Hand-over after the visit to the online home brand.

They want a robot vacuum and mop with a docking station that charges it, empties its dirt, refills its water, and washes and dries its mop. Buyers are busy households with hard floors, rugs and pets. Volume is 300,000 a year. It sells at about €600, so the works cost should stay near €190.

**Robot**
- Passes under furniture 100 mm off the floor and between legs 400 mm apart.
- Travels at 0.25 m/s or more and crosses 20 mm thresholds.
- Sweeps and mops right up to the wall on at least one side.
- Keeps the wet mop clear of 10 mm carpet pile.
- Runs 2.3 hours on a charge and holds 200 ml of dirt.

**Station**
- At most 400 mm wide, 520 mm deep with the robot parked, and 650 mm high.
- Holds 3 litres of usable clean water, 3 litres of dirty water and 2 litres of dust.
- Washes the mop with water at 60 °C.
- 230 V, 1,000 W. It must take the two-pin IEC C17 cords they already stock, and meet IEC 60335.

**Shipping and returns**
- Everything goes by parcel in one carton of at most 500 × 500 × 700 mm. The set weighs at most 11 kg empty.
- The packed carton must survive an 800 mm drop.
- Today's returns are mostly hair jams, smelly mops and leaks. Owners must be able to clear hair without tools.
- Their returns centre wants to change a battery or a drive wheel with one screwdriver.

Processes and suppliers are open.

# The design

**What the brief loads**

1. **Drive.** I allow 4 kg for the robot, an estimate, so about 20 N on each wheel. Every docking means backing up the station's 4.5° ramp over a 2 mm parking ridge. On a 70 mm tyre that takes 20 N × 35 mm × sin(19.5° + 4.5°) = 0.28 N·m. A square 20 mm threshold takes 20 N × 35 mm × sin 64.6° = 0.63 N·m. Each wheel gives 0.25 N·m continuously and 1 N·m at its peak.

2. **Energy.** Eight 18650 cells give 14.4 V × 5.2 Ah = 75 Wh. Over 2.3 hours that is 33 W on average. At their rated currents, wheels, roller, side brush and mops take 14.4 V × 3 A = 43 W, and the blower up to 55 W more, so reduced suction alone isn't enough.

**Staying under the sofa**

3. **A lidar that sinks.** The body is 88 mm high. The lidar rises 22 mm to see over it, and a fixed turret would make 110 mm, above the limit. A small gear motor with an M4 screw therefore lifts it along two 3 mm rods, in about 2 s. With it down, the robot steers by the cameras behind the front window.

4. **Wheels.** A brushed motor and three spur stages, (46/12)³ = 56:1, turn each wheel at 82 rpm, or 0.30 m/s. A brushless hub motor would save the gears, but the cost aim favours the brushed motor. The closed gear case is also the suspension arm, and lets the wheel drop 33 mm.
   - At stall the last mesh carries 1 N·m / 16.1 mm = 62 N, about 66 MPa at the tooth root. That is acetal's limit, so this pair is sintered steel. The earlier gears are plastic.
   - The overhung wheel loads its 686 bearing with 20 × 29.5/19.5 = 30 N, which is light duty.

**Wet floor, dry carpet, clean edge**

5. **Pads that lift themselves.** Two 130 mm pads run behind the wheels and wipe out their tracks. Each spindle screws through its output gear: forward lowers the pad, reverse raises it. Separate lift motors would also work, but cost two motors and their drivers. The stroke is 15 mm, of which 3.5 mm presses the pile, so a raised pad clears the floor by 11.5 mm.

6. **Reaching the wall.** Fixed pads would leave a 175 − 66 − 65 = 44 mm strip. The right gearbox swings 53°, which carries its pad 4.5 mm past the flank. The side brush swings the same way. Each swing motor's clutch slips at 0.11 × 60/18 = 0.37 N·m at the arm, so a blocked arm gives way.

7. **Three trains from shared gears.** Side brush and mops use 370-size motors at 36:1 and 45:1, with six identical acetal clusters. A mop needs 0.15 N·m × 18.8 rad/s = 2.8 W of the motor's 4 W.

**Hair and dust**

8. **Roller.** It is 159 mm long and 40 mm in diameter, with TPE vanes. A 6.5:1 drive turns it at 1,300 rpm, taking 0.06 N·m × 136 rad/s = 8 W of 12 W. The guard pulls off by two finger lips and the roller swings out, without tools.

9. **Emptying downward.** The station's 650 W fan opens a flap under the bin and draws air in through the roller, so it sweeps the bin on its way. Dirt rises through a 32 mm pipe into a bag. A bagless cup would save bags, but brings the owner back to the dust.

**Water without leaks**

10. **Tanks on top.** Beside the robot, one 149 mm tank would already make the station 499 mm wide. So both stand side by side at the top of the tower, above bag, fan and electronics.
    - Spills run into the tanks' well and drain to the wash basin.
    - Full clean water stands 493 mm above the wash nozzles, a head of 4.8 kPa. The tank valve opens only at 10 kPa, so the tank can't drain by itself.

11. **Dirty water by vacuum.** An air pump evacuates the dirty tank, which draws water up 520 mm and needs 5.1 kPa. A relief valve limits the vacuum to 8 kPa. A water pump in that line would have to pass hair.

12. **A sloping berth.** A level floor leaves no depth for a basin under the pads. The ramp raises the robot and lets the basin fall to a rear gutter.

13. **Hot wash.** An 850 W flow heater warms 850/(4.19 × 45) = 4.5 ml/s by 45 K. Warm air then dries the pads.

**Mains beside water, and a parcel**

14. **Separation.** A bulkhead closes off the mains side behind the removable front cover. The control board sits in a flame-retardant hood. Apart from the mains inlet, dust fan, water heater, power supply and the board's relay side, the station runs on 20 V or less. Heater and fan never run together.

15. **Packing.** Assembled, the set is 455 mm deep. The ramp lifts off two pegs, leaving a 239 mm tower. With the robot on edge, its sprung wheels held in by the packing, and the ramp in front, the stack is about 350 mm deep.

**Making at 300,000 a year**

- Covers, chassis, tanks and ducts: injection-moulded ABS, walls mostly 2 to 3 mm, usually 0.5 to 0.6° of draft. Bay liner, fan hood, control box and dryer duct are PC-ABS V0.
- Gear cases: moulded PA6-GF30 with 1° of draft. Most gears are acetal or PA6.
- Window, bezel and light guides: moulded PC. Wash tray and robot water tank: PP.
- Axles and mop spindles: cold formed; the spindle threads are rolled.
- Camera carrier: die-cast A380.
- Stop washers, motor brackets and contacts: stamped. Springs: coiled.
- Roller core, sleeve and guard lip: extruded and sawn.
- Tyres, bellows and nozzles: pressed and cured.
- Foam seals, flaps and mop pads: die cut.
- Lidar pulley: turned. Counterweight: sawn steel bar.
- Bought: motors, pumps, fans, heaters, battery, power supply, sensors, lidar core, cameras, valves, filters, bag, bearings, magnets and screws.

**Assembly and wiring**

1. Build the wheel, roller, brush, mop and lidar modules separately. Screw each mop spindle into its gear before it meets the O-ring.
2. Glue the caster's magnet into the chassis. Drop the roller and wheel modules into the chassis slots. Add caster, brush arm, counterweight and battery; close the bottom cover and hook the wheel springs.
3. Add mop drives, lidar, sensors, air duct, water tank, blower, bumper and cameras, then the main board.
4. Plug in the leads, with slack at wheels, arms and lidar. No plug fits a socket of another voltage. Close the upper shell.
5. Fit roller, guard, brush, pads, bin and lid last, since the owner removes them.
6. Build the station upward from its base: heater and dryer, bay liner, pumps, bag chamber, fan, power supply, shell with tank well, rear panel.

**Check against the brief**

- 100 mm furniture: met, 88 mm with the lidar down.
- 400 mm gap: met, 350 mm body, 354 mm over the brush tips.
- 0.25 m/s: met, 0.30 m/s.
- 20 mm threshold: missed. The caster's radius is only 12 mm, too little to roll up a 20 mm edge, and the roller housing lifts about 5 mm. The bumper's lower edge, itself only 20 mm up, meets the threshold first and must rise. The bottom cover needs sloping skids beside the caster to lift the nose, and the housing needs more travel, which the bay's roof now blocks; all three have to be worked out, and the skids may drag on rugs. Grip is open too: on the square edge a tyre needs a friction of tan 64.6° = 2.1, far above rubber's, so its lugs must hook the edge. The raised pads, at 11.5 mm, can ground behind the wheels; whether the wheels' 33 mm drop carries them over has to be worked out.
- Edge cleaning: met, on the right side only.
- 10 mm pile: to be tested. The lift gives 11.5 mm. On the right, 0.2 mm of play in the arm's pivot would let that pad's far edge droop by 0.2 × 119/10 = 2.4 mm and leave 9.1 mm, so a wave washer presses the arm onto its shoulder with 40 N. Arm and wet pad, about 0.25 kg by estimate, need 2.5 N × 49/5.4 = 23 N of that. The friction takes about 0.3 × 40 N × 10.4 mm = 0.12 N·m of the swing motor's 0.3 N·m at the arm. The spinning pad's reaction adds 0.15 N·m, which leaves little for its drag: the arm must swing with the pad raised, or get a stronger motor.
- 2.3 hours: missed at rated loads, 75 Wh / 43 W = 1.7 h even without the blower; it holds only at an average of 33 W or less. The pack must grow to 43 W × 2.3 h = 99 Wh plus the share of blower and electronics, or the drives must draw less.
- 200 ml of dirt: about 230 ml by estimate, to be tested. More travel for the roller housing raises the bin's shelf above it, and each millimetre costs 101 × 59 × 1 mm = 6 ml, so 5 mm would use up the surplus.
- Water: met, about 3.6 litres usable clean and 3.4 litres dirty, as the level sensors limit them.
- 2 litres of dust: met, 2.2 litres.
- Station size: met, 361 × 455 × 572 mm. The open lid reaches a height of about 762 mm and leans some 67 mm behind the rear panel.
- 60 °C wash: to be tested.
- 230 V, 1,000 W: met. Heater plus 20 V loads reach 850 + 88 = 938 W, with room for the supply's losses. A 1,000 W heater would warm 5.3 ml/s, but make that 1,088 W.
- C17 cord: met, with a C18 inlet.
- IEC 60335 and the 800 mm drop: to be tested.
- Smelly mops and leaks: to be tested, with soiled pads dried in the station and with all tanks full.
- Carton: met, with about 75 mm for packing on each side in depth, 69 mm in width and 64 mm in height.
- 11 kg: met, 9.7 kg.
- Hair without tools: missed in part. The roller comes out by hand, but the side brush is held by a screw. It must snap onto its hexagon instead, with a catch tested against pulling off on rugs. The caster winds up hair too, so it pulls out by hand: its steel stem slides in the chassis and hangs on a magnet. By estimate, 0.42 T on the stem's 4.2 mm end hold it with 1 N, four times the caster's weight, and on the floor the robot's weight presses it in. But the caster's wheel still runs on an axle pressed into the fork, and hair wound on that stays caught. The axle must snap into slots that open downward instead, so that the wheel comes out by hand too.
- One screwdriver: met, but slow. Battery and wheel leads plug in under the upper shell, so either job takes its six screws and the bottom cover's seven, after the refill valve is pulled out by hand.
- €190: not costed. Brushed motors, shared gears and self-lifting pads serve it, but parts and assembly have to be priced before release.
- Tooling: the moulds of station shell, rear panel, upper shell and chassis shut steel on steel along the pull and will need wear inserts.

The model below doesn't have the skids, the higher bumper edge, the longer housing travel, the brush catch and the caster's axle slots yet. All five alter moulds, so they hold up release. So does the battery, since a larger pack needs a larger well.

design.py (build123d, millimetres) builds the pieces and their assembly, and ends with product, the parts list, where each made piece names the folder of its shop programs. Its other words: bodies: what moves as one, the first standing still; joins: how the copies of a body hold; joints: a tree, each at 0 in the pose drawn; stops: copies that meet at the end of a range; couples: gears, screws, belts and cables; springs: their two ends; cables: drawn only; order: each copy with the way it comes from, and how far; show: about six seconds of the product at work; bends: pressed aside as the other moves; limbs: a latch, tab or flap that bends as part of its piece; yearly: how many are made in a year; spec: the ratings, loads, sizes and flows of such a product; drives: what moves each axis. Part 1 of 5:

FILE: design.py
"""Robot vacuum and mop, parked rear first in the station that empties, washes and charges it."""
import math
from functools import cache

from build123d import *


def polar(radius, angle, about=(0, 0)):
    return about[0] + radius * math.cos(math.radians(angle)), about[1] + radius * math.sin(math.radians(angle))


def pair(x, y):
    """A place and its twin across the centre line."""
    return [(x, y), (-x, y)]


def course(start, end):
    return math.degrees(math.atan2(end[1] - start[1], end[0] - start[0]))


def rise(run, angle):
    return run * math.tan(math.radians(angle))


# ---- Shop sizes
DRAFT, BOSS_DRAFT, CASE_DRAFT = 0.6, 1, 1
WALL, SKIN = 2, 2.5                     # inner pieces, outer covers
SEAM, GATE_ROOM = 0.3, 0.6              # and the relief that faces the stub of a neighbour's gate
PRESS, PIN_PRESS = 0.05, 0.02           # taken off a plastic bore that grips; off a metal one, or one that grips a thin pin
RUN, GLUE = 0.25, 0.1                   # play of a moulded running fit; of a glued seat
FOAM_W, FOAM_T, FOAM_SQUEEZE = 4, 4, 1.2        # rings that seal a lid in its mouth
SIDES = (1, -1)                         # the robot's left, its right
LARGE = dict(boss=6.4, pilot=2.3, hole=3.2, deep=9)         # tapping screw 2.9 x 9.5
SMALL = dict(boss=5.2, pilot=1.7, hole=2.4, deep=6.5)       # tapping screw 2.2 x 6.5
EAR_D, EAR_SINK, EAR_OUT = 7.4, 2, 4    # sunk screw ears of the gear cases
MAGNET_D, MAGNET_H = 6, 3

# ---- Robot. Its frame lies on the floor under the wheel axle: x to its left, y to the rear.
SLOPE = 4.5
DOCKED_Y, DOCKED_Z = -60, 19.4
ROBOT = Location((0, DOCKED_Y, DOCKED_Z), (SLOPE, 0, 0))
BODY_R, SKIRT_Z, TOP_Z, RIM_ROUND, RIM_IN = 175, 20, 88, 3.5, 170
BUMPER_GAP = (3.5, 11)
LAP_R, LAP_Y, LAP_Z = (167.6, 169.7), (0, 14), 23.5
BUMPER_TRAVEL, BUMPER_SWAY = 3, 1.5      # backward and sideways
BRUSH_NOTCH, BRUSH_NOTCH_Y, BRUSH_NOTCH_Z = (-156, -92), -78.5, 33.5
LID_R, LID_Z = 165, 85.5
ROOF_R, ROOF_Z, ROOF_TOP = 168.5, 83, 85
LIDAR, CAP_D, TURRET_HOLE = (0, -74), 61, 62
PANEL_W, PANEL_FRONT = 70, (0, -115)
BUTTONS, FILM_T = [(0, -121), (0, -137)], 0.25
KEY_L, KEY_W, KEY_GAP, SWITCH_H, SWITCH_TRAVEL = 22, 8, 0.4, 5, 0.25
BEZEL_W, BEZEL_H, BEZEL_Z, BEZEL_ROUND = 126, 47, 55, 8
WINDOW_W, WINDOW_H, WINDOW_Y, WINDOW_T = 60, 32, -171, 1.2
FILL_X, FILL_W, FILL_H, FILL_Y = 48, 5, 23, (-167.2, -164.4)
LENS_PITCH, LENS_Z, LENS_D, LENS_Y = 12.5, 61.5, 10.4, -166.4      # the glass stops just short of the lenses when the bumper is pushed in
MASK_Y, MASK_WALL, LENS_BAND, SHROUD_Y = -165.4, 1.4, (55, 13.5, 0.5), -165

# Chassis and what stands on it
DECK_R, DECK_FRONT_R, DECK_SHIFT, DECK_Z, DECK_TOP = 171, 170, 2.5, 26, 28
BELLY_Z, BELLY_TOP, WELL_ROOF, WELL_TOP = 10, 12, 52, 54
BELLY_FRONT, BELLY_REAR = -78, -29
BATTERY, BATTERY_Y = (135, 38, 38), -51
BATTERY_WELL_X, BATTERY_LEAD, BATTERY_HOLE = 68.1, (24, -40), (18, 12)       # the pack's plug passes this hole
BAY_X, BAY_FRONT, BAY_REAR = 103.6, -28.6, 31
SHELL_POSTS = pair(160, 15) + pair(52, 151) + pair(135, -88)
SHELL_SEAT = 77.5
LID_MAGNETS = SHELL_POSTS[2:]
BELLY_POSTS = pair(157, -50) + pair(44, -79.5) + pair(30, -118) + [(100, -98)]
BELLY_SEAT = 15
BOARD_Z, BOARD_T, BOARD_R = 62, 1.6, 156
BOARD_HALF = [(126, -150), (126, -80, 2), (84, -80, 2), (84, -30, 2), (38, -30, 2), (38, -78), (52, -88), (52, -115, 3)]
BOARD_POSTS = pair(112, -88) + pair(14, -134) + pair(62, -58)
SOCKETS = {"battery": (48, -36), "blower": (66, -36), "charge": (45, -68), "roller": (68, -46.5), "left mop": (79, -46), "right mop": (-60, -36), "mop arm": (-72, -36), "pump": (-46, -36), "dock": (-45, -68),
           "speaker": (82, -96), "lidar spin": (58, -96), "lidar": (58, -104), "carpet": (88, -118), "camera": (0, -143.7), "wall": (-112, -99), "side brush": (-76, -96), "brush arm": (-58, -104), "lidar lift": (-58, -88),
           "mop arm home": (-45, -45), "right mop up": (-45, -53), "left mop up": (97, -110), "lidar down": (-58, -113), "brush arm home": (-88, -119), "left side cliff": (114, -98), "right side cliff": (-97, -111),
           **{f"{hand} {name}": (side * x, y) for hand, side in zip(("left", "right"), SIDES)
              for name, (x, y) in {"wheel": (96, -85), "bumper": (104, -102), "drop": (79, -75), "rear cliff": (79, -68), "front cliff": (58, -138), "light": (48, -143)}.items()}}
BUMPER_POSTS, TONGUE_Z, TONGUE_T, TONGUE_W = pair(74, -141), 40, 2.5, 17
LUG_X, LUG_Y, LUG_T, LUG_GAP = (166.2, 163), (-60, -4), 2.2, 0.1        # the bumper's lugs: inner edges of the one on the deck and of the one under the roof
BUMPER_SPRINGS, BUMPER_SPRING_Z, BUMPER_SPRING_Y = (90, -90), 50, (-144, -128)
BARRIERS, FLAG_Z = pair(113, -113), 46
CLIFFS = pair(36, -152) + pair(157, 47) + pair(158, -31)        # in front, behind the wheels, and outside and ahead of them
CLIFF_EAR, CLIFF_TURNS = 11, (0, 180, 270, 270, 90, 90)
CARPET, SPEAKER, WALL_SENSOR = (58, -128), (76, -98), (-161, -24)
RADIO, ANTENNA = (-66, -124.5), (-100, -100)
DOCK_SENSOR, DOCK_SENSOR_Z, DOCK_EAR = (26, 162), 64, -9
WEIGHT, WEIGHT_Y, WEIGHT_HOLE = (76, 35, 10), -93.5, 14
CARRIER_Y, CARRIER_FOOT, CARRIER_SCREWS, CAMERA_SCREWS = -155.5, 42, pair(12, -146), pair(24, LENS_Z)
CAMERA_LEAD_Z = 65
PLATES, PLATE_W, PLATE_Y = pair(12, 40), 12, 173.6
REFILL, FUNNEL_D = (-25, 66), 15
VENT_X, VENT_PITCH, VENTS, VENT_Z = 68, 6, 6, (52, 76)
MOP_NOTCH, MOP_NOTCH_Z = (112, 160), 25

# Gearing
PRESSURE_ANGLE, BACKLASH, SHIFT, PINION = 20, 0.1, 0.3, 12
COARSE = dict(module=0.7, teeth=46, wheel=4, pinion=5.5)
FINE = dict(module=0.5, teeth=36, wheel=3, pinion=4.5)
GEAR_PIN, GEAR_BORE, GEAR_GAP, PIN_FLOOR = 2, 2.14, 0.5, 0.9      # the pins lie captive in blind holes
COARSE_STEP = COARSE["module"] * (COARSE["teeth"] + PINION) / 2
FINE_STEP = FINE["module"] * (FINE["teeth"] + PINION) / 2

# Wheel module, in the plane of its gear case with the axle at the origin
TRACK, TYRE_D, TYRE_W, TYRE_LUGS = 235, 70, 18, 20
HUB_D, HUB_KEYS = 54, 10
WHEEL_CASE_X, WHEEL_CASE_H, WHEEL_TRAIN = 128, 18, 165
WHEEL_AXES = [polar(k * COARSE_STEP, WHEEL_TRAIN) for k in (1, 2, 3)]
WHEEL_LEVELS = dict(output=12.5, second=7.5, first=2.5, pinion=2.4)
WHEEL_RADII = (20.5, 15)
WHEEL_EARS = [polar(WHEEL_RADII[1] + EAR_OUT, 110, WHEEL_AXES[2]), polar(WHEEL_RADII[0] + EAR_OUT, -10), (-47, -12)]
PIVOT_Y, PIVOT_Z, PIVOT_D, PIVOT_X = -66, 20, 4, (86, 152)
WHEEL_DROP, BELLY_EDGE, RISE_STOP_Z = 28.5, -64, 57
WELL_X, WELL_Y, TYRE_LANE, TYRE_ROOF = (88, 149.8), (-75.3, 38.8), (106, 128.4), 72.5
SPRING_X, SPRING_Z, SPRING_Y = 144.5, 71.5, (-52, 24)
DROP_SWITCH = (116, 9)

# Caster
CASTER, CASTER_TRAIL, CASTER_D, CASTER_W, FORK_D = (0, -136), 8, 24, 15.5, 44
FORK_Z, FORK_TOP, CASTER_ROOF, CASTER_PIN = 11, 31, 32, 3
STEM_TOP = CASTER_ROOF + 11.5       # a magnet holds the stem here, so that the caster pulls out by hand

# Roller
ROLLER_Y, ROLLER_D, ROLLER_L, ROLLER_VANES, CORE_AF = -1, 40, 159, 6, 18
VANE_PRESS, SKID_X = 0.5, 83.5      # the housing rides on two skids, and the vanes reach this far below them
TROUGH_R, TROUGH_Z, TROUGH_X = 21.5, 7, (-92, 87)
ROLLER_ARM_X, ROLLER_ARM_Z, ROLLER_FLOAT, TRUNNION_D = 79, (15.5, 23), (-2, 4.5), 5
DRIVE_AF, DRIVE_LAND, DRIVE_FLARE, ROLLER_TILT = 6, (87.5, 90), 8, 7      # the square drives on a short land behind a flared mouth, so that the roller swings out
THROAT_X, THROAT_Z, THROAT_Y = 28, (31, 41.5), 26
GUARD_HOOKS, GUARD_CATCH, GUARD_MOUTH = (-55, 55), 19, (-17, 18)
ROLLER_TEETH, ROLLER_PINION, ROLLER_TRAIN, ROLLER_CASE_H = 32, 19, 78, 12.5
ROLLER_STEP = COARSE["module"] * (ROLLER_TEETH + PINION) / 2
ROLLER_AXES = [polar(ROLLER_STEP, ROLLER_TRAIN), polar(ROLLER_STEP + COARSE["module"] * (COARSE["teeth"] + ROLLER_PINION) / 2, ROLLER_TRAIN)]
ROLLER_EARS = [(-12.7, 36.7), (26.7, 28.3)]
IDLE_BEARING_X = -84

# Gear cases of side brush and mops, with the output at the origin and the floor's top at z = 0
SMALL_CASE_H, SMALL_LEVELS = 12.3, dict(output=0.5, second=8, first=11.5, pinion=8.2)
SECTOR_TEETH, SWING_PINION, SECTOR_T, EYE_Z, POST_D = 60, 18, 3, 2.7, 7
ARM_SPRING = (12, 7.4, 1)       # wave washer that takes up the play of the right mop arm: outside, inside and pressed height
SWING_STEP = FINE["module"] * (SECTOR_TEETH + SWING_PINION) / 2
BRUSH_CASE = dict(teeth=48, radius=15.5, pivot=(44, -24), post=-1, sector=(-60, 18), ears=[(-19.5, 0), (27, 19.2), (16, -19.3)])
MOP_CASE = dict(teeth=60, radius=18.5, pivot=(44, 32), post=1, sector=(90, 162), ears=[(-14, 17.7), (52, -16.5), (21, -20.9)])
BRUSH, BRUSH_Z, BRUSH_SWING = (-108, -100), 11.3, 40
MOPS, MOP_Z, MOP_HEADINGS, MOP_SWING = pair(66, 100), 30.3, (139, 209), 53
MOP_STROKE, PAD_PRESS = 15, 3.5     # at the lower stop the pile is pressed this far into the floor, or onto the wash tray's scrapers
KEEPER_R, KEEPER_GAP = (64, 66), 0.15       # ribs of the roof over the mops' bearings, about the gear cases' pivots
MOP_LEAD, SPINDLE_D, NUT_Z, SEAL_Z = 2.5, 10, (13.7, 21.7), (-3.3, -5.3)
DOG_R, DOG_ARC, DOG_H, DOG_GAP = 5.4, 45, 1.9, 0.3      # the lower stop: the washer's finger meets a dog on the gear's hub sideways, this far over the hub, so that the thread never tightens
FINGER_R, FINGER_ARC, FINGER_T, FINGER_AF = 7.5, 26, 1.5, 6     # of its six places on the spindle's hexagon, the washer takes the one that gives that gap
SEAL_LEAD, SEAL_LEAD_ANGLE = 1.5, 15        # the spindle's foot enters the O-ring from above
DISC_D, DRIP_R, DRIP_RING = 104, 42, (28, 50)
BRACKET_EAR, BRACKET_T, N20_HOLE = 13, 1, 4.5

# Mop pads. They hang just over the wash tray, where they dry
PAD_D, PAD_T, PAD_Z, PAD_TUFTS, PAD_FRINGE = 130, 8, 3, 72, 1.5
MOP_DOWN = PAD_Z + PAD_PRESS
MOP_TURNS = [360 * drop / MOP_LEAD for drop in (MOP_DOWN - MOP_STROKE, MOP_DOWN)]       # pads up, pads down

# Side brush, with its axis at the origin and the first tuft pointing along X. The roots sweep back from the hub, so that hair slides off them
BRUSH_POSE, BRUSH_ARMS = 157, (0, -90)
ROOT_END, ROOT_BEND, ROOT_W, ROOT_KNEE = (38, 14), 20, 5, 13
TUFT_D, TUFT_Z, TUFT_GRIP, TUFT_L, TUFT_STRANDS, TUFT_FAN, TUFT_TIP = 2.4, 2.8, 8, 31, 5, 8, 3.6

# Lidar
LIDAR_LIFT, CARRIAGE_Z, CARRIAGE_TOP = 22, 55, 57
GUIDES, GUIDE_D, GUIDE_BORE, GUIDE_Z, GUIDE_TOP = pair(22, -107), 3, 3.2, 36, ROOF_Z - LIDAR_LIFT
LIFT_SCREW, LIFT_FACE, LIFT_PITCH = (-36, -98), 50.5, 0.7
SPIN_MOTOR, SPIN_SCREW = (36, -98), 8
DRUM_D, PULLEY_D, BELT_Z, BELT_T, ROTOR_Z, HEAD_SCREW = 48, 9.5, 58.6, 1.5, 57.6, 19
BELT_GAP, TURRET_POST, CODE_R, CODE_MARKS = 116, 12, (16, 20), 15       # the gap in the turret's wall and its posts, in degrees; the ring that gives the head its bearing

# Dirt, air and water
BIN_X, BIN_Y, BIN_FRONT, BIN_STEP, BIN_TOP = (-55, 50), (34, 82.5), -26, 54.5, 83
FILTER_X, FILTER_Y, FILTER_Z, FILTER_RIM, GASKET_T = (-52, 33.4), (57, 67), (30, 79), 4, 4
OUTLET_Y, OUTLET_Z, DUCT_X, RAIL_T = (45, 70), (36, 76), 52.4, 2.2
DUMP, DUMP_X, DUMP_Y, DUMP_ROUND = (0, 46.5), (38, 7.5), (35.5, 63), 5      # a wedge between the mops: half its width in front and behind
FLAP_STUDS, FLAP_HINGE, PORT_Y, FLAP_OPEN = [(0, 41.2), *pair(20, 41.2)], 44, (44.4, 56.6), 80
CHUTE_X, CHUTE_Z, CHUTE_DEEP, CHUTE_WALL = (30, 23), (30.1, 67.5), 11, 1.4      # half its width at the inlet and at the mouth
INLET_FLAP, INLET_FLAP_Z, INLET_FLAP_GLUED = (47, 14.2, 0.5), 71, 4.5
DUCT_Y, DUCT_Z, DUCT_TOP, DUCT_END_R, DUCT_SCREWS = (42, 73), DECK_TOP + WALL, 47, 20, [(62, 37.5), (92, 77.5)]
BLOWER, BLOWER_D, BLOWER_Z, BLOWER_EARS = (114, 76), 64, 49, (-12, 100)
WATER_X, WATER_Y, WATER_Z, WATER_SCREWS = (-42, 9), (120, 160), (29, 80), [(-16, 115), (14, 152)]
WATER_OUTLET, WATER_OVERFLOW, DRAIN = (0, 37), (-33, 74), (-34, 106)
BARB_HOLE, BARB_L, VALVE_D, VALVE_L = 3.5, 6, 8, 11.5
DOSING_PUMP, DOSING_EAR = (-23, 96), 15

# ---- Station. Its frame lies on the floor, with the side walls' front edges at y = 0.
HALF_W, FRONT_Y, SEAM_Y, REAR_Y, HEIGHT = 180.5, -65, 128, 174, 570
FRONT_ROUND, REAR_ROUND, TOP_ROUND = 45, 20, 5
JAMB_X, BAY_Z, STRIP_TOP, COVER_TOP = 170, 138, 150.5, 290
FLUTE_PITCH, FLUTE_DEPTH = 1.8, 0.18
SLIT_W, SLIT_H, SLIT_Z = 9, 2, 521
TOP_LID_X, TOP_LID_Y, TOP_LID_Z = 172, (-57, 166), 572
RAMP_Y, RAMP_SEAM, RAMP_ROUND = -281, -49, 36
TRACK_X, TRACK_TEETH, TRACK_PITCH, TRACK_START, TOOTH_H = (107, 143), 20, 10.2, -217, 1
MARGIN_H, RIDGE_H, RAMP_DRAFT = 1, 2, 2.5
LANE_X, CHEEK_X, CHEEK = 23, 153, [(-48, 19.4), (-41, 21.5), (-35, 28.3), (0, 31)]
BEACON_W, BEACON_H, BEACON_Z = 38, 10, 117

# Inside the station
HINGE_Y, HINGE_Z, HINGE_X, HINGE_W, HINGE_D, HINGE_L, LID_OPEN = 153, 569, 150, 12, 2, 26, 114
BEAD_Y, BEAD_D, GUTTER_DEEP, GUTTER_DRAIN = 163, 5.9, 8, 12     # the lid's tail ends in a bead, which dips into a gutter of the tank well and stops at its front wall
HINGE_ENTRY = 3.2       # the pin's way to its seat
LID_RIBS, LID_RIB_Z, LID_RIB_Y = (7.2, 12), 564, (33, 103, 157)     # to each side of a hinge; they run out at the first place and are deepest between the others
TUB_X, TUB_Y, TUB_Z, TUB_RIM = 155, (-48, 128), 345, 561.5
TANK_SIZE, TANK_AT, TANK_Z, TANK_TOP, TANK_PORTS = (149, 160), pair(75.5, 38), 348, 553, pair(40, 45)
TANK_CATCH, TANK_BARB = 22, 2
TANK_HOOKS = [dict(xs=(-40, 40), side=-1, width=20, ledge=2.2, tab=0), dict(xs=(0,), side=1, width=30, ledge=5, tab=10)]       # the lid hinges on two, and one with a finger tab latches it
RELIEF, RELIEF_HOLE = (58, -58), 5
WELL_DRAIN, KERB_H, LEVEL_Z = (0, 83), 1.7, (368, 505)      # the floats: clean tank empty, dirty tank full
JAMB_SCREWS, JAMB_WIDE = pair(163, 165) + pair(163, 268), 156       # shell to bag chamber
WELL_SCREWS, WELL_SEAT = pair(165, 547), -12        # tank well to shell
PANEL_SCREWS, PANEL_SEAT = pair(60, 543), 160       # rear panel to tank well
LINER_REAR, LINER_ROUND, DECK_LEVEL = 114, 110, BAY_Z + SKIN
LINER_ROOT, RELIEF_W = 3.4, 90
LINER_POSTS, LINER_SEAT = pair(160, 112) + pair(100, 158), 42
BACK_SCREWS = pair(30, 128)
RAMP_PEGS = pair(70, -58)
TRAY_R, TRAY_RIM, TRAY_DEEP, TRAY_FALL = 68.5, 2, 5.5, 1        # its depth in front, and the fall of its floor to the rear in degrees
GUIDE_POST_D, GUIDE_ANGLE, GUIDE_PLAY, GUIDE_POST_Z = 12, 28, 0.3, 62       # two posts centre the robot's skirt
SUMP, SUMP_Z, SUMP_W = (0, 124), 13.2, 18
PROBE, PROBE_EAR, PROBE_Z = (0, 141), 15, 21.5      # its tips stand 2 mm under the level at which the basin spills
WASH_X, OVERFLOW_X, WASH_Z = 38, 19, 42
CHANNEL_W, CHANNEL_Z, RISER, RISER_D = 46, 2.5, (-57.5, 146), 32
CHAMBER_X, CHAMBER_Y, CHAMBER_Z, CHAMBER_WALL = (-135, 20), (-48, 110), (143.5, 286), 3
INLET_Z, HOOD_EARS = 245, 28
CHAMBER_SCREWS = [(30, -40), *pair(142, -40), (-110, 118), (-10, 118)]
COVER_MAGNETS = pair(143, 175) + pair(143, 265)
FAN_Y, FAN_Z, FAN_D, FAN_X, MOUNT_D, MOUNT_W = 45, 196, 96, (18.4, 128.4), 56, 10
FAN_PORT, GRILLE_PITCH, GRILLE_BAR = 34, 6, 2
BULKHEAD_X, BAG_SWITCH, BAG_SWITCH_EAR = 151.8, (2, 262), 11
FAN_HOOD_SCREWS = [(36, -14), (120, -14), (45, 104), (110, 104)]
FAN_HOOD_TOP, SUPPLY_SCREWS = 254, [(78, 0), (78, 90)]
CONTROL, CONTROL_SIZE, CONTROL_Z = (107, 141), (118, 50), 149
CONTROL_HOLES = pair(55, 21) + pair(55, -21)
BOX_TOP, BOX_PORCHES, BOX_PORCH_Y, BOX_SCREWS = 184, [(53, 101), (119, 142)], 102, [(39, 121), (150, 106)]       # low-voltage and mains leads rise into it from below, apart
MAINS_HOLE, HOSE_SLOT = (135, 104), (56, 16, (0, 160))
CONTROL_SOCKETS = {"cord": (45, -11.5), "supply in": (45, 11.5), "heater": (34, -11.5), "fan": (34, 11.5), "supply out": (-43, -18.5), "contacts": (-44, 20.5), "dryer": (-34, 20.5),
                   "wash pump": (-31, -20.5), "air pump": (-24, 20.5), "beacon": (-54, 12), "indicator": (-54, 6), "clean level": (-54, 0), "dirty level": (-54, -6), "basin": (-54, -12), "bag": (-21, -21)}
PUMPS, PUMP_EAR = [(80, -31), (3, 142)], 36
HEATER, DRYER, UNIT_EAR = (130, 145), (-132, 143), 24
AIR_Y, AIR_Z, AIR_WALL, DRYER_NOSE = (118, 127.4), (51, 71), 1.4, (22, 10)      # the dryer's duct behind the bay's back wall
SPOUTS, SPOUT, SPOUT_Y = pair(53, 41), (15, 11), 114.8
CONTACT_Z, CONTACT_W, CONTACT_T, CONTACT_PILOT = 103, 8, 0.4, 1.95
CONTACT_SCREWS, CONTACT_LEADS = pair(PLATES[0][0], CONTACT_Z), pair(PLATES[0][0], CONTACT_Z + 5.6)
CORD, INLET_Y, INLET_BODY, INLET_FLANGE, INLET_EAR = (128, 262), 169, (27, 19.5), (50, 22.5), 20
BAG_SIZE, BAG_Z = (134, 136, 128), 152


# ---- Outlines
def disc(d, at=(0, 0)):
    return Face(Wire.make_circle(d / 2, Plane(origin=(*at, 0))))


def discs(d, places):
    return [disc(d, at) for at in places]


def outline(*corners):
    """Straight sides through corners (x, y), or (x, y, radius) where one is rounded."""
    face = Face(Wire.make_polygon([c[:2] for c in corners]))
    for corner in (c for c in corners if len(c) > 2 and c[2]):
        face = face.fillet_2d(corner[2], [face.vertices().sort_by_distance(corner[:2])[0]])
    return face if face.normal_at().Z > 0 else -face


def symmetric(half):
    return outline(*half, *((-c[0], *c[1:]) for c in half[::-1]))


def rect(xs, ys, r=0):
    return outline((xs[0], ys[0], r), (xs[1], ys[0], r), (xs[1], ys[1], r), (xs[0], ys[1], r))


def span(middle, size):
    return middle - size / 2, middle + size / 2


def wider(ends, by):
    return min(ends) - by, max(ends) + by


def oblong(w, h, at=(0, 0), r=0):
    return rect(span(at[0], w), span(at[1], h), r)


def hexagon(across_flats):
    return outline(*(polar(across_flats / math.sqrt(3), a) for a in range(0, 360, 60)))


def hull(*circles):
    """A band drawn tight round circles (centre, radius), given anticlockwise."""
    ring = list(zip(circles, circles[1:] + circles[:1]))
    ways = [math.degrees(math.atan2(b[1] - a[1], b[0] - a[0]) - math.acos((r - s) / math.dist(a, b))) for (a, r), (b, s) in ring]
    edges = []
    for ((a, r), (b, s)), before, way in zip(ring, ways[-1:] + ways, ways):
        turn = (way - before) % 360
        if 0.01 < turn < 359.99:
            edges.append(Edge.make_three_point_arc(*(polar(r, before + turn * k / 2, a) for k in range(3))))
        edges.append(Edge.make_line(polar(r, way, a), polar(s, way, b)))
    return Face(Wire(edges))


def slot(a, b, w):
    return hull((a, w / 2), (b, w / 2))


def arc_band(radii, angles, about=(0, 0)):
    inner, outer = ([polar(r, a, about) for a in (angles[0], sum(angles) / 2, angles[1])] for r in radii)
    return Face(Wire([Edge.make_three_point_arc(*outer), Edge.make_line(outer[2], inner[2]), Edge.make_three_point_arc(*inner[::-1]), Edge.make_line(inner[0], outer[0])]))


def both_sides(face):
    return [face, -face.mirror(Plane.YZ)]


def teeth(module, count, shift=0.0):
    """Involute spur gear with a tooth on +X."""
    pitch = module * count / 2
    base, tip, root = pitch * math.cos(math.radians(PRESSURE_ANGLE)), pitch + module * (1 + shift), pitch - module * (1.25 - shift)
    involute = lambda r: math.tan(math.acos(base / r)) - math.acos(base / r)
    thick = module * (math.pi / 2 + 2 * rise(shift, PRESSURE_ANGLE)) - BACKLASH / 2
    half = lambda r: math.degrees(thick / 2 / pitch + involute(pitch) - involute(max(r, base)))
    radii = (root, (root + tip) / 2, tip)
    edges = []
    for k in range(count):
        up, down = ([polar(r, 360 * k / count + way * half(r)) for r in radii] for way in (-1, 1))
        edges += [Edge.make_three_point_arc(*up), Edge.make_line(up[2], down[2]), Edge.make_three_point_arc(*down[::-1]), Edge.make_line(down[0], polar(root, 360 * (k + 1) / count - half(root)))]
    return Face(Wire(edges))


def meshed(phase, count, heading, other):
    """The angle at which a gear of `other` teeth stands to mesh with one that lies behind it along heading."""
    return heading + 180 + 180 / other - (phase - heading) * count / other


# ---- Features. An outline is true at `start` and narrows toward `end` by the draft. Along X it lies in y and z, along Y in x and z.
def drawn(sketch, start, end, along="Z", draft=DRAFT):
    plane, sense = {"X": (Plane.YZ, 1), "Y": (Plane.XZ, -1), "Z": (Plane.XY, 1)}[along]
    base, way = plane.offset(sense * start), plane.z_dir * math.copysign(1, sense * (end - start))
    solids = []
    for face in (f for s in (sketch if isinstance(sketch, list) else [sketch]) for f in s.faces()):
        prism = extrude(base * face, abs(end - start), dir=way, mode=Mode.PRIVATE).solid()
        walls = [f for f in prism.faces() if abs(f.normal_at().dot(way)) < 0.5]
        solids.append(prism.draft(walls, Plane(base.origin, z_dir=way), draft) if draft else prism)
    return solids


def pad(sketch, start, end, along="Z", draft=DRAFT):
    add(drawn(sketch, start, end, along, draft))


def pocket(sketch, start, end, along="Z", draft=DRAFT):
    add(drawn(sketch, start, end, along, draft), mode=Mode.SUBTRACT)


def cup(sketch, start, end, radius, draft=DRAFT, mode=Mode.ADD):
    """A pad or pocket along Z whose far edge is rounded."""
    solid = drawn(sketch, start, end, draft=draft)[0]
    add(solid.fillet(radius, solid.faces().sort_by(Axis.Z)[-(end > start)].edges()), mode=mode)


def plate(sketch, start, end, along="Z"):
    pad(sketch, start, end, along, 0)


def pierce(sketch, start, end, along="Z"):
    pocket(sketch, start, end, along, 0)


def rib_roots(part, z):
    """The edges where ribs or walls stand on a floor at this height."""
    floors = sorted((f for f in part.faces().filter_by(Plane.XY) if abs(f.center().Z - z) < 0.01), key=lambda f: f.bounding_box().diagonal)
    return [edge for face in floors for edge in face.edges() if edge not in floors[-1].outer_wire().edges()]


def lead_in(d, places, mouth, way, size=0.4):
    """A chamfer at the mouth of bores that run from there `way` along Z."""
    pocket(discs(d + 2 * size, places), mouth, mouth + way * (size + 0.1), draft=45)


def turned(*corners, mode=Mode.ADD):
    """A profile (r, z) revolved about Z."""
    return revolve(Plane.XZ * outline(*corners), Axis.Z, mode=mode)


def bosses(places, start, end, screw=LARGE, along="Z"):
    """Screw bosses with their pilot holes, sized at the seat."""
    pad(discs(screw["boss"] + 2 * rise(abs(end - start), BOSS_DRAFT), places), start, end, along, BOSS_DRAFT)
    pocket(discs(screw["pilot"], places), end, end - math.copysign(screw["deep"], end - start), along, 0.5)


def posts(places, start, end, foot):
    """Tall screw bosses, cored out from the foot."""
    bosses(places, start, end, dict(LARGE, boss=7))
    pocket(discs(4.6, places), foot, end - math.copysign(LARGE["deep"] + WALL, end - start), draft=BOSS_DRAFT)


def snap_hooks(xs, y, start, catch, width=8, root=1.65, barb=1, ramp=0, tab=0):
    """Arms that stand on a plate at y and hook toward its middle at height catch, each over the window that moulds its barb.
    A barb with a `ramp` lets go at a pull; a `tab` beyond the barb is for a finger."""
    way, side, y = math.copysign(1, catch - start), math.copysign(1, y), abs(y)
    nose = catch + way * (ramp + 0.6 + 2.4 * barb)
    tip, back = nose + way * tab, y + 0.25 + root
    grip = [(y + 0.3 + rise(tab, DRAFT), tip)] if tab else []
    arm = [(y + 0.25, start), (back, start), (back - rise(abs(tip - start), BOSS_DRAFT), tip), *grip, (y + 0.3, nose), (y - barb, catch + way * (ramp + 0.6)), (y - barb, catch + way * ramp), (y, catch)]
    across = lambda inner, outer: sorted((side * inner, side * outer))
    for x in xs:
        with BuildPart(mode=Mode.PRIVATE) as hook:
            plate(outline(*((side * u, v) for u, v in arm)), *span(x, width + 1), "X")
            add(drawn(rect(span(x, width), across(y - 10, y + 10)), start, tip, draft=BOSS_DRAFT), mode=Mode.INTERSECT)
        add(hook.part)
        pierce(rect(span(x, width + 1), across(y - barb - 0.7, y + 0.25)), start, start - way * WALL)


def foam_ring(section, wall):
    """The seal round a lid's spigot. section(less) is the mouth's outline, that far inside its outer skin."""
    with BuildPart() as ring:
        plate(section(wall - FOAM_SQUEEZE) - section(spigot(wall)), 0, FOAM_T)
    return ring.part


def spigot(wall):
    return wall + FOAM_W - FOAM_SQUEEZE


def placed(place, at):
    """Where a point of a module's plan lies in the robot's plan."""
    point = (place * Pos(*at)).position
    return point.X, point.Y


def small_axes(case):
    """Second cluster, first cluster and motor of a brush or mop gear case."""
    first = FINE["module"] * (case["teeth"] + PINION) / 2
    return [(first + k * FINE_STEP, 0) for k in range(3)]


BRUSH_PLACE = Pos(*BRUSH, BRUSH_Z)
MOP_PLACES = [Pos(*at, MOP_Z) * Rot(0, 0, heading) for at, heading in zip(MOPS, MOP_HEADINGS)]
BRUSH_PIVOT = placed(BRUSH_PLACE, BRUSH_CASE["pivot"])
MOP_PIVOTS = [placed(place, MOP_CASE["pivot"]) for place in MOP_PLACES]
# Faces of the three N20 gear motors: brush arm, mop arm, lidar lift
N20_PLACES = [Pos(*polar(SWING_STEP, 0, BRUSH_PIVOT), DECK_TOP + BRACKET_T) * Rot(180, 0, 90), Pos(*polar(SWING_STEP, 0, MOP_PIVOTS[1]), 48) * Rot(180, 0, 90), Pos(*LIFT_SCREW, LIFT_FACE)]
N20_EARS = [[placed(place, at) for at in pair(BRACKET_EAR, 0)] for place in N20_PLACES]
BLOWER_SCREWS = [polar(BLOWER_D / 2 + 4.5, a, BLOWER) for a in BLOWER_EARS]
CLIFF_SCREWS = [polar(CLIFF_EAR, turn, at) for at, turn in zip(CLIFFS, CLIFF_TURNS)]
WEIGHT_SCREWS, DOCK_SCREW = pair(WEIGHT_HOLE, WEIGHT_Y), (DOCK_SENSOR[0], DOCK_SENSOR[1] + DOCK_EAR)
DRIPS = [polar(DRIP_R, a, at) for at, a in zip(MOPS, (75, 120))]
# Reflex sensors that find the ends of travel: brush arm in, mop arm in, lidar down, and under the roof each mop up
HOME_PLACES = [Pos(-99, -90, DECK_TOP + 3) * Rot(0, 0, 180), Pos(*polar(13.5, 15, MOPS[1]), 51) * Rot(0, 0, 15 - 90), Pos(0, GUIDES[0][1], 35), *(Pos(*at, ROOF_Z - 3) * Rot(180, 0, 0) for at in MOPS)]
HOME_EARS = [placed(place, (0, DROP_SWITCH[1])) for place in HOME_PLACES]


# ---- Robot: body
def rim_profile(lip):
    """Section of the side wall, with its rounded top edge and the lip that drops toward the lid."""
    lean = rise(TOP_Z - SKIRT_Z, DRAFT)
    return [(BODY_R - SKIN, SKIRT_Z + 0.7), (BODY_R, SKIRT_Z), (BODY_R - lean, TOP_Z + 0.2, RIM_ROUND), (RIM_IN, TOP_Z - 0.6), (RIM_IN, lip + 0.3), (BODY_R - SKIN - lean, lip)]


def bezel_outline(more=0.0):
    return oblong(BEZEL_W + 2 * more, BEZEL_H + 2 * more, (0, BEZEL_Z), BEZEL_ROUND + more)


def window_outline(more=0.0):
    return oblong(WINDOW_W + 2 * more, WINDOW_H + 2 * more, (0, BEZEL_Z), 7 + more)


def panel_outline(more=0.0):
    return slot(PANEL_FRONT, LIDAR, PANEL_W + 2 * more)


def rear_openings():
    """Seats of the charging plates, refill port, the dock sensor's window and exhaust vents."""
    through = [*discs(5, PLATES), disc(FUNNEL_D + 1, REFILL), oblong(12, 6, (DOCK_SENSOR[0], DOCK_SENSOR_Z + 5), 2), *(rect(span(VENT_X + k * VENT_PITCH, 3), VENT_Z, 1.2) for k in range(VENTS))]
    return drawn([oblong(PLATE_W + 0.4, PLATE_W + 0.4, at, 1) for at in PLATES], BODY_R, PLATE_Y, "Y") + drawn(through, BODY_R, BODY_R - 30, "Y")


def guide_slots():
    """Diamonds round the chassis' posts: the springs centre the bumper in their rear corners, and a knock from the side slides it back along a flank, into the light barriers."""
    corners = [(0, 0), (-BUMPER_SWAY, -BUMPER_TRAVEL / 2), (0, -BUMPER_TRAVEL), (BUMPER_SWAY, -BUMPER_TRAVEL / 2)]
    return [hull(*(((x + u, y + v), (LARGE["boss"] + SEAM) / 2) for u, v in corners)) for x, y in BUMPER_POSTS]


def sensor_window():
    return oblong(20, 9, (WALL_SENSOR[1], 44), 3)


def make_upper_shell():
    with BuildPart() as shell:
        turned(*rim_profile(ROOF_Z))
        pierce(oblong(400, 200, (0, BUMPER_GAP[1] - 100)), 0, TOP_Z + 1)
        lap = (disc(2 * LAP_R[1]) - disc(2 * LAP_R[0])) & rect((-200, 200), LAP_Y)       # it closes the gap behind the bumper
        pad(lap + (arc_band((LAP_R[1] - 1, BODY_R - 1.5), (0, 180)) & rect((-200, 200), (BUMPER_GAP[1], LAP_Y[1]))), ROOF_TOP, LAP_Z, draft=0.5)
        pocket(arc_band((160, 190), MOP_NOTCH), SKIRT_Z - 1, MOP_NOTCH_Z)       # the swung mop passes here
        plate(disc(2 * ROOF_R) + (disc(2 * RIM_IN + 4) & oblong(400, 200, (0, BUMPER_GAP[1] + 100))), ROOF_Z, ROOF_TOP)
        pad(discs(12.4, SHELL_POSTS), ROOF_Z, SHELL_SEAT, draft=BOSS_DRAFT)     # screw cups
        pocket(discs(9, SHELL_POSTS), ROOF_TOP, SHELL_SEAT + WALL, draft=BOSS_DRAFT)
        pierce(discs(LARGE["hole"], SHELL_POSTS), SHELL_SEAT, ROOF_TOP)
        pierce([disc(TURRET_HOLE, LIDAR), rect(wider(BIN_X, 0.6), wider((BIN_FRONT, BIN_Y[1]), 0.6), 4), *discs(GUIDE_BORE, GUIDES), disc(15, SPIN_MOTOR)], ROOF_Z, ROOF_TOP)
        # Keepers take the pads' thrust off the pivots of the mops' gear cases, over the whole swing
        for mop, pivot, swing in zip(MOPS, MOP_PIVOTS, ((-8, 8), (-1, MOP_SWING + 6))):
            pad(arc_band(wider(KEEPER_R, 0.2), [course(pivot, mop) + a for a in swing], pivot), ROOF_Z, MOP_Z + SMALL_CASE_H + 7 + KEEPER_GAP)
        bosses(HOME_EARS[3:], ROOF_Z, HOME_PLACES[3].position.Z, dict(SMALL, deep=5))
        # Springy keys under the button panel
        pierce([rect((-KEY_L, 5.5), span(y, KEY_W + 3)) - rect((-KEY_L, 4), span(y, KEY_W)) for _, y in BUTTONS], ROOF_Z, ROOF_TOP)
        pad(discs(3.4, BUTTONS), ROOF_Z, BOARD_Z + BOARD_T + SWITCH_H + KEY_GAP, draft=BOSS_DRAFT)
        pad(discs(4, BUTTONS), ROOF_TOP, TOP_Z - FILM_T, draft=BOSS_DRAFT)
        for opening in rear_openings():
            add(opening, mode=Mode.SUBTRACT)
    return shell.part


def make_bumper():
    with BuildPart() as bumper:
        turned(*rim_profile(ROOF_TOP + SEAM))
        pierce(oblong(400, 200, (0, BUMPER_GAP[0] + 100)), 0, TOP_Z + 1)
        pocket(rect(BRUSH_NOTCH, (0, BRUSH_NOTCH_Z)), -155, -60, "Y")
        pocket(rect(span(BRUSH_NOTCH[0], 4), (0, BRUSH_NOTCH_Z - 0.8)), -90, BRUSH_NOTCH_Y, "Y")       # blunts the notch's outer edge
        pocket(bezel_outline(0.3), -BODY_R, -150, "Y")
        # Guide tongues, the lugs that keep its ends between deck and roof, spring pegs and the flags of the light barriers
        with BuildPart():
            pad([rect(span(x, TONGUE_W), wider((TONGUE_Z, TONGUE_Z + TONGUE_T), 0.15)) for x, _ in BUMPER_POSTS], -166, BUMPER_POSTS[0][1] + 8, "Y", 0.5)
            for x, z in zip(LUG_X, (DECK_TOP + LUG_GAP, ROOF_Z - LUG_GAP - LUG_T)):
                pad(both_sides(rect((x, BODY_R), (z, z + LUG_T))), *LUG_Y, "Y", 0.5)
            pad([disc(7.4, (x, BUMPER_SPRING_Z)) for x in BUMPER_SPRINGS], -156, BUMPER_SPRING_Y[0], "Y")
            pad([disc(4.4, (x, BUMPER_SPRING_Z)) for x in BUMPER_SPRINGS], BUMPER_SPRING_Y[0], BUMPER_SPRING_Y[0] + 5, "Y", 2)
            pad([oblong(1.8, 6, (x, FLAG_Z)) for x, _ in BARRIERS], -135, BARRIERS[0][1] - 1, "Y")
            add(drawn(disc(2 * BODY_R - SKIN - 1), 0, TOP_Z, draft=0), mode=Mode.INTERSECT)
        pierce(guide_slots(), TONGUE_Z - 1, TONGUE_Z + 4)
        pocket(sensor_window(), -BODY_R - 1, 10 - BODY_R, "X")      # wall sensor's window
    return bumper.part


def make_bezel():
    with BuildPart() as bezel:
        with BuildPart():
            turned((BODY_R - 3, 28), (BODY_R + 0.2, 28), (BODY_R - 0.3, 84), (BODY_R - 3.5, 84))
            add(drawn(bezel_outline(0.05), -150, -BODY_R - 1, "Y"), mode=Mode.INTERSECT)
        with BuildPart():       # glue flange behind the bumper
            turned((BODY_R - 4, 28), (BODY_R - SKIN - 0.13, 28), (BODY_R - SKIN - 0.75, 84), (BODY_R - 4.6, 84))
            add(drawn(bezel_outline(2), -150, -BODY_R - 1, "Y"), mode=Mode.INTERSECT)
        pad(window_outline(4.8), WINDOW_Y - 0.2, SHROUD_Y, "Y", BOSS_DRAFT)     # a shroud, which slides over the mask
        pierce(window_outline(), -BODY_R - 1, -160, "Y")
        pocket(window_outline(2.9), SHROUD_Y, WINDOW_Y, "Y", BOSS_DRAFT)
        pocket(window_outline(4), -BODY_R - 1, WINDOW_Y - 0.2, "Y", 45)
        pocket([oblong(FILL_W + 9, FILL_H + 7, at, 4.5) for at in pair(FILL_X, BEZEL_Z)], -171, -167, "Y", 40)
        pocket([oblong(FILL_W + 0.2, FILL_H + 0.2, at, 1) for at in pair(FILL_X, BEZEL_Z)], -170, -160, "Y")
    return bezel.part


def make_window():
    with BuildPart() as window:
        plate(window_outline(2.3), WINDOW_Y, WINDOW_Y + WINDOW_T, "Y")
    return window.part


LENSES = [((k - 1.5) * LENS_PITCH, LENS_Z) for k in range(4)]


def make_camera_mask():
    """A black cup over the cameras, which closes the view into the robot; the lenses look through a raised band."""
    wide, high, proud = LENS_BAND
    with BuildPart() as mask:
        pad(window_outline(1.2), CARRIER_Y, MASK_Y, "Y", BOSS_DRAFT)
        pad(oblong(wide, high, (0, LENS_Z), 6), MASK_Y, MASK_Y - proud, "Y", 10)
        pocket(window_outline(1.2 - MASK_WALL), CARRIER_Y, MASK_Y + MASK_WALL, "Y", BOSS_DRAFT)
        pocket(discs(LENS_D + 0.4, LENSES), MASK_Y + MASK_WALL, MASK_Y - proud, "Y", BOSS_DRAFT)
    return mask.part


def make_light_guide():
    with BuildPart() as guide:
        plate(oblong(FILL_W, FILL_H, r=1), *FILL_Y, "Y")
    return guide.part


def make_robot_lid():
    with BuildPart() as lid:
        turned((0, LID_Z), (LID_R, LID_Z), (LID_R, TOP_Z, 1.6), (0, TOP_Z))
        pierce(panel_outline(SEAM), LID_Z, TOP_Z)
        pocket(oblong(8, 3, (0, PANEL_FRONT[1] - PANEL_W / 2), 1), LID_Z, LID_Z + 1.3, draft=5)      # faces the panel's gate
        pad(discs(8.5, LID_MAGNETS), LID_Z, LID_Z - MAGNET_H, draft=BOSS_DRAFT)     # magnet cups
        pierce(discs(MAGNET_D + GLUE, LID_MAGNETS), LID_Z - MAGNET_H, LID_Z - 0.55)
        pad([arc_band((LID_R - 4, LID_R - 2.5), (a - 15, a + 15)) for a in (30, 90, 150, 250, 290)], LID_Z, ROOF_TOP)
    return lid.part


def make_button_panel():
    with BuildPart() as panel:
        plate(panel_outline(), ROOF_TOP, TOP_Z - FILM_T)
        pierce(disc(TURRET_HOLE, LIDAR), ROOF_TOP, TOP_Z)
        pierce(slot(*BUTTONS, 22), ROOF_TOP, TOP_Z)     # the film spans this opening and gives under a finger
    return panel.part


def make_panel_film():
    with BuildPart() as film:
        plate(panel_outline() - disc(TURRET_HOLE, LIDAR), 0, FILM_T)
    return film.part


def deck_outline():
    return disc(2 * DECK_R) & disc(2 * DECK_FRONT_R, (0, DECK_SHIFT))


def wells_outline():
    """Battery well, roller bay and both wheel wells, to the outside of their walls."""
    wall = 2.2
    half = [(BATTERY_WELL_X + wall, BATTERY_Y - 22), (BATTERY_WELL_X + wall, BAY_FRONT - wall), (WELL_X[0] - wall, BAY_FRONT - wall), (WELL_X[0] - wall, WELL_Y[0] - wall),
            (WELL_X[1] + wall, WELL_Y[0] - wall, 6), (WELL_X[1] + wall, WELL_Y[1] + wall), (BAY_X, WELL_Y[1] + wall), (BAY_X, BAY_REAR + wall)]
    return symmetric(half)


def dump_outline(less=0.0, ends=None):
    """The chimney under the bin, `less` inside its skin."""
    lean = (DUMP_X[0] - DUMP_X[1]) / (DUMP_Y[1] - DUMP_Y[0])
    half = lambda y: DUMP_X[0] - lean * (y - DUMP_Y[0]) - less * math.hypot(1, lean)
    return symmetric([(half(y), y, max(DUMP_ROUND - less, 2)) for y in ends or wider(DUMP_Y, -less)])

# The pins of the wheel modules and the roller housing's trunnions drop into slots of the wells' walls, which the bottom cover closes: x and diameter
CRADLES = [(WELL_X[0] - 1.1, PIVOT_D), (WELL_X[1] + 1.1, PIVOT_D), (BATTERY_WELL_X + 1.1, TRUNNION_D)]


def make_chassis():
    wall = 2.2
    with BuildPart() as chassis:
        # The wells carry the wheels and the battery: their roots on the deck are rounded, and then the deck is trimmed
        plate(disc(2 * BODY_R), DECK_Z, DECK_TOP)
        pad(wells_outline(), DECK_TOP, WELL_TOP)
        pad(wells_outline(), DECK_Z, BELLY_TOP)
        pad(both_sides(rect((BAY_X, TYRE_LANE[1] + wall), (BAY_FRONT - wall, WELL_Y[1] + wall))), DECK_TOP, TYRE_ROOF + WALL)
        pad(both_sides(rect((TYRE_LANE[1], WELL_X[1] + wall), (-2, WELL_Y[1] + wall))), DECK_TOP, RISE_STOP_Z + WALL)
        fillet(rib_roots(chassis, DECK_Z) + rib_roots(chassis, DECK_TOP), WALL / 2)
        pierce(disc(2 * BODY_R + 2) - (deck_outline() - both_sides(rect((LAP_R[0] - 1, BODY_R), wider(LAP_Y, 1)))), DECK_Z - WALL, DECK_TOP + WALL)
        pad([*both_sides(arc_band((DECK_FRONT_R - 2.6, DECK_FRONT_R - 0.4), (301, 326), (0, DECK_SHIFT))), arc_band((DECK_R - 2.6, DECK_R - 0.4), (26, 126))], DECK_TOP, DECK_TOP + 8)
        pocket(oblong(2 * BATTERY_WELL_X, 40, (0, BATTERY_Y)), BELLY_TOP, WELL_ROOF)
        pocket(rect((-BAY_X, BAY_X), (BAY_FRONT, BAY_REAR)), BELLY_TOP, WELL_ROOF)
        pocket(both_sides(rect(TYRE_LANE, (WELL_Y[0], WELL_Y[1]))), BELLY_TOP, TYRE_ROOF)
        pocket(both_sides(rect((TYRE_LANE[1] - 2, WELL_X[1]), (-10, WELL_Y[1]))), BELLY_TOP, RISE_STOP_Z)
        lane = outline((WELL_X[0], WELL_Y[0]), (WELL_X[1], WELL_Y[0], 2.8), (WELL_X[1], -1), (TYRE_LANE[1] - 2, -1), (TYRE_LANE[1] - 2, BAY_FRONT - wall), (WELL_X[0], BAY_FRONT - wall))
        pocket(both_sides(lane), BELLY_TOP, ROOF_Z)
        pocket(both_sides(rect((BATTERY_WELL_X + wall + 1, WELL_X[0] - wall - 1), (BAY_FRONT - 4, BAY_FRONT + 1))), BELLY_TOP, DECK_Z)      # the roller's arms
        pocket(rect(wider((-THROAT_X, THROAT_X), 5), (BAY_REAR - 1, BIN_Y[0] + 0.8)), BELLY_TOP, THROAT_Z[1] + 1.5)      # its edge keeps the bellows on the bin's inlet
        pocket(rect(wider((-THROAT_X, THROAT_X), 5), (BAY_REAR - 1, BAY_REAR + 1)), BELLY_TOP, WELL_ROOF)
        pierce([oblong(6, 6, (side * DROP_SWITCH[0], 0), 1) for side in SIDES], TYRE_ROOF, TYRE_ROOF + WALL)       # the drop sensors see the tyres
        pierce([rect((BIN_X[1] + 2, BAY_X - 0.6), (BAY_FRONT + 1, BAY_REAR - 0.6)), oblong(*BATTERY_HOLE, BATTERY_LEAD, 3)], WELL_ROOF - 1, WELL_TOP)
        pocket(rect((-WELL_X[1], 1 - BAY_X), (BAY_REAR + wall, WELL_Y[1] + 2 * wall)), BELLY_TOP, MOP_STROKE - PAD_PRESS + PAD_T + 1)      # the right pad passes here, raised and swung out
        # Spring anchors, each over the window that moulds its nose
        for side in SIDES:
            anchor = rect(span(side * SPRING_X, 4), (SPRING_Y[1], SPRING_Y[1] + 6))
            pad(anchor, RISE_STOP_Z + WALL, SPRING_Z + 4)
            pad(rect(span(side * SPRING_X, 2), (SPRING_Y[1] - 6, SPRING_Y[1] + 1)), RISE_STOP_Z + WALL, SPRING_Z - 6)
            pierce(rect((SPRING_Y[1] + 3.5, SPRING_Y[1] + 7), (RISE_STOP_Z + WALL, SPRING_Z + 1.5)), *span(side * SPRING_X, 5), "X")
            pierce(rect(span(side * SPRING_X, 5), (SPRING_Y[1] + 3.5, SPRING_Y[1] + 7)), RISE_STOP_Z - 1, RISE_STOP_Z + WALL)
        for x, d in CRADLES:
            pocket(both_sides(oblong(3.6, d + 0.4, (x, PIVOT_Y))), BELLY_TOP, PIVOT_Z + d / 2 + 0.1)
            pocket(both_sides(oblong(5.6, d + 2.4, (x, PIVOT_Y))), BELLY_TOP, BELLY_TOP + 1.2, draft=45)
        # Bin well and the chimney through which the station empties the bin
        corners = lambda left, right, front, rear, r: outline((left, front), (right, front), (right, rear), (left, rear, r))
        pad(corners(BIN_X[0] - 2, BIN_X[1] - 6, BAY_REAR + 1, BIN_Y[1] + 2, 6) - corners(BIN_X[0] + 0.4, BIN_X[1], 0, BIN_Y[1] - 0.4, 3.6), DECK_TOP, WELL_TOP - 10)
        pad(dump_outline(), DECK_Z, BELLY_Z)
        pocket(dump_outline(WALL - 0.2), BELLY_Z, DECK_TOP)
        # Caster well
        pad(disc(FORK_D + 7, CASTER), DECK_TOP, CASTER_ROOF + WALL)
        pocket(disc(FORK_D + 3, CASTER), DECK_Z, CASTER_ROOF)
        pad(disc(9, CASTER), CASTER_ROOF + WALL, STEM_TOP + MAGNET_H)
        plate(disc(10, CASTER), CASTER_ROOF, FORK_TOP + 0.1)
        pierce(disc(5.1, CASTER), FORK_TOP, STEM_TOP)
        pierce(disc(MAGNET_D + GLUE, CASTER), STEM_TOP, STEM_TOP + MAGNET_H)
        # Posts of the brush arm and the mop cases
        plate(disc(11, BRUSH_PIVOT), DECK_Z, BRUSH_Z + SMALL_CASE_H + 0.1)
        bosses([BRUSH_PIVOT], DECK_Z, BRUSH_Z + EYE_Z - 0.1, dict(LARGE, boss=POST_D - 0.4, deep=9.4))
        pad(discs(11, MOP_PIVOTS), DECK_TOP, MOP_Z + EYE_Z)
        pocket(discs(7, MOP_PIVOTS), DECK_Z, MOP_Z + EYE_Z - WALL)
        for pivot, room in zip(MOP_PIVOTS, (0, ARM_SPRING[2])):
            bosses([pivot], MOP_Z + EYE_Z, MOP_Z + SMALL_CASE_H + room, dict(LARGE, boss=POST_D - 0.4, deep=9.4))
        motor = placed(BRUSH_PLACE, small_axes(BRUSH_CASE)[2])
        pierce([swept(motor, BRUSH_PIVOT, BRUSH_SWING, 27), swept(MOPS[1], MOP_PIVOTS[1], MOP_SWING, 20), disc(18.4, MOPS[0])], DECK_Z, DECK_TOP)
        # Seats of the gear motors and of the lidar's guide rods
        bosses(N20_EARS[0], DECK_Z, DECK_Z - 5, dict(SMALL, deep=7))
        x, y = min(N20_EARS[1], key=lambda at: at[1])
        pad(rect(span(x, 6), (BAY_REAR + 0.5, y)), DECK_TOP, N20_PLACES[1].position.Z - BRACKET_T)
        bosses(N20_EARS[1], DECK_TOP, N20_PLACES[1].position.Z - BRACKET_T, SMALL)
        bosses(N20_EARS[2], DECK_TOP, LIFT_FACE, SMALL)
        pierce([disc(14, placed(N20_PLACES[0], (0, 0))), oblong(13.5, 11.5, LIFT_SCREW, 1)], DECK_Z, DECK_TOP)
        pad(discs(7, GUIDES), DECK_TOP, GUIDE_Z)
        pierce(discs(GUIDE_D - PIN_PRESS, GUIDES), GUIDE_Z, DECK_TOP + 2)
        # Bumper guides and spring seats
        pad(discs(12, BUMPER_POSTS), DECK_TOP, TONGUE_Z - 0.1)
        bosses(BUMPER_POSTS, TONGUE_Z - 0.1, TONGUE_Z + TONGUE_T + 0.2, dict(LARGE, deep=9.4))
        pocket(discs(8, BUMPER_POSTS), DECK_Z, TONGUE_Z - 8.4)
        back = BUMPER_SPRING_Y[1] - rise(BUMPER_SPRING_Z - DECK_TOP, DRAFT)
        pad([rect(span(x, 12), (back - 6, back + 2.4)) - rect(span(x, 7.4), (back - 7, back)) for x in BUMPER_SPRINGS], DECK_TOP, BUMPER_SPRING_Z + 5)
        # Screw bosses
        posts(SHELL_POSTS, DECK_TOP, SHELL_SEAT, DECK_Z)
        posts(BOARD_POSTS[:2], DECK_TOP, BOARD_Z, DECK_Z)
        posts(BOARD_POSTS[2:4], CASTER_ROOF + WALL, BOARD_Z, CASTER_ROOF)
        bosses(BOARD_POSTS[4:], WELL_TOP, BOARD_Z, dict(LARGE, deep=8.5))
        bosses(CARRIER_SCREWS, CASTER_ROOF + WALL, CARRIER_FOOT)
        bosses(BELLY_POSTS, DECK_Z, BELLY_SEAT)
        posts(BLOWER_SCREWS, DECK_TOP, BLOWER_Z, DECK_Z)
        posts([DOCK_SCREW], DECK_TOP, DOCK_SENSOR_Z, DECK_Z)
        bosses(WEIGHT_SCREWS, DECK_TOP, DECK_TOP + 5, dict(LARGE, deep=7))
        bosses([(x, y + 8) for x, y in BARRIERS], DECK_TOP, FLAG_Z - 8, SMALL)
        bosses([(WALL_SENSOR[0], WALL_SENSOR[1] + 16)], DECK_TOP, 38, SMALL)
        for ear, place in zip(HOME_EARS[:3], HOME_PLACES):
            bosses([ear], DECK_TOP, place.position.Z, dict(SMALL, deep=5))
        pierce(oblong(6, 6, placed(HOME_PLACES[0], (0, 0)), 1), DECK_Z, DECK_TOP)
        bosses([(side * DROP_SWITCH[0], DROP_SWITCH[1]) for side in SIDES], TYRE_ROOF + WALL, TYRE_ROOF + 5, dict(SMALL, deep=5))
        bosses(DECK_SCREWS + WATER_SCREWS, DECK_Z, DECK_Z - 2.5, dict(SMALL, deep=4.5))
        plate(discs(SMALL["boss"], WATER_SCREWS), DECK_TOP, WATER_Z[0])
        pierce([*discs(SMALL["pilot"], WATER_SCREWS), *(Pos(*at) * Rot(0, 0, turn) * oblong(12.4, 8.4, r=1) for at, turn in zip(CLIFFS, CLIFF_TURNS)), disc(14.4, CARPET), *discs(BARB_HOLE, [*DRIPS, DRAIN])], DECK_Z - 3, WATER_Z[0])
        pierce([disc(2.5, polar(r, a, SPEAKER)) for r, a in [(0, 0), *((6, a) for a in range(0, 360, 60))]], DECK_Z, DECK_TOP)
    return chassis.part


def swept(at, pivot, angle, d):
    """The slot in which a round part at `at` swings about a pivot."""
    radius, start = math.dist(at, pivot), course(pivot, at)
    ends = [polar(radius, a, pivot) for a in (start, start + angle)]
    path = Edge.make_three_point_arc(ends[0], polar(radius, start + angle / 2, pivot), ends[1])
    return Face(path.offset_2d(d / 2))


DOSING_SCREWS = [polar(DOSING_EAR, a, DOSING_PUMP) for a in (0, 180)]
CARPET_SCREW, SPEAKER_SCREW = polar(13, 90, CARPET), polar(18, 180, SPEAKER)
DECK_SCREWS = [*CLIFF_SCREWS, CARPET_SCREW, SPEAKER_SCREW, *DUCT_SCREWS, *DOSING_SCREWS]


def make_bottom_cover():
    with BuildPart() as cover:
        turned((0, BELLY_Z), (148, BELLY_Z), (165, 21), (165.1, DECK_Z), (163.1, DECK_Z), (163, 22.1), (147.4, BELLY_TOP), (0, BELLY_TOP))
        pierce(rect((-200, 200), (BELLY_FRONT, 200)), 0, DECK_Z)
        arm = outline((BRUSH_PIVOT[0] + 12, 0), (BRUSH_PIVOT[0] + 12, BRUSH_PIVOT[1] - 8), (-74, -144), (-86, -180), (-180, -180), (-180, 0))
        pocket([arm, disc(FORK_D + 3, CASTER), *(oblong(14, 10, at, 2) for at in CLIFFS[:2]), disc(16, CARPET)], BELLY_Z, DECK_Z)
        tongue = [(120, BELLY_FRONT), (120, BELLY_FRONT + 3), (WELL_X[1] + 2, BELLY_FRONT + 3), (WELL_X[1] + 2, BELLY_EDGE), (BAY_X, BELLY_EDGE), (BAY_X, BELLY_REAR)]
        plate(symmetric(tongue) + [slot((0.97 * x, y - 20), (x, y), 9.8) for x, y in BELLY_POSTS[:2]], BELLY_Z, BELLY_TOP)
        pad(discs(9.4, BELLY_POSTS), BELLY_TOP, BELLY_SEAT, draft=BOSS_DRAFT)
        pocket(discs(6.2, BELLY_POSTS), BELLY_Z, BELLY_SEAT - WALL, draft=BOSS_DRAFT)
        pierce(discs(LARGE["hole"], BELLY_POSTS), BELLY_Z, BELLY_SEAT)
        rest = BELLY_REAR - 4       # the roller's arms come down on these when the robot is lifted
        pad(both_sides(rect(span(ROLLER_ARM_X, 9), (rest - 2, rest))), BELLY_TOP, ROLLER_ARM_Z[0] + rise(rest - PIVOT_Y, ROLLER_FLOAT[0]))
        for x, d in CRADLES:
            pad(both_sides(oblong(2, d - 0.4, (x, PIVOT_Y))), BELLY_TOP, PIVOT_Z - d / 2 - 0.1)
    return cover.part


def make_counterweight():       # it keeps the caster down when tank and bin are full
    with BuildPart() as bar:
        plate(oblong(*WEIGHT[:2]), *span(0, WEIGHT[2]))
        pierce(discs(LARGE["hole"], pair(WEIGHT_HOLE, 0)), *span(0, WEIGHT[2]))
    return bar.part
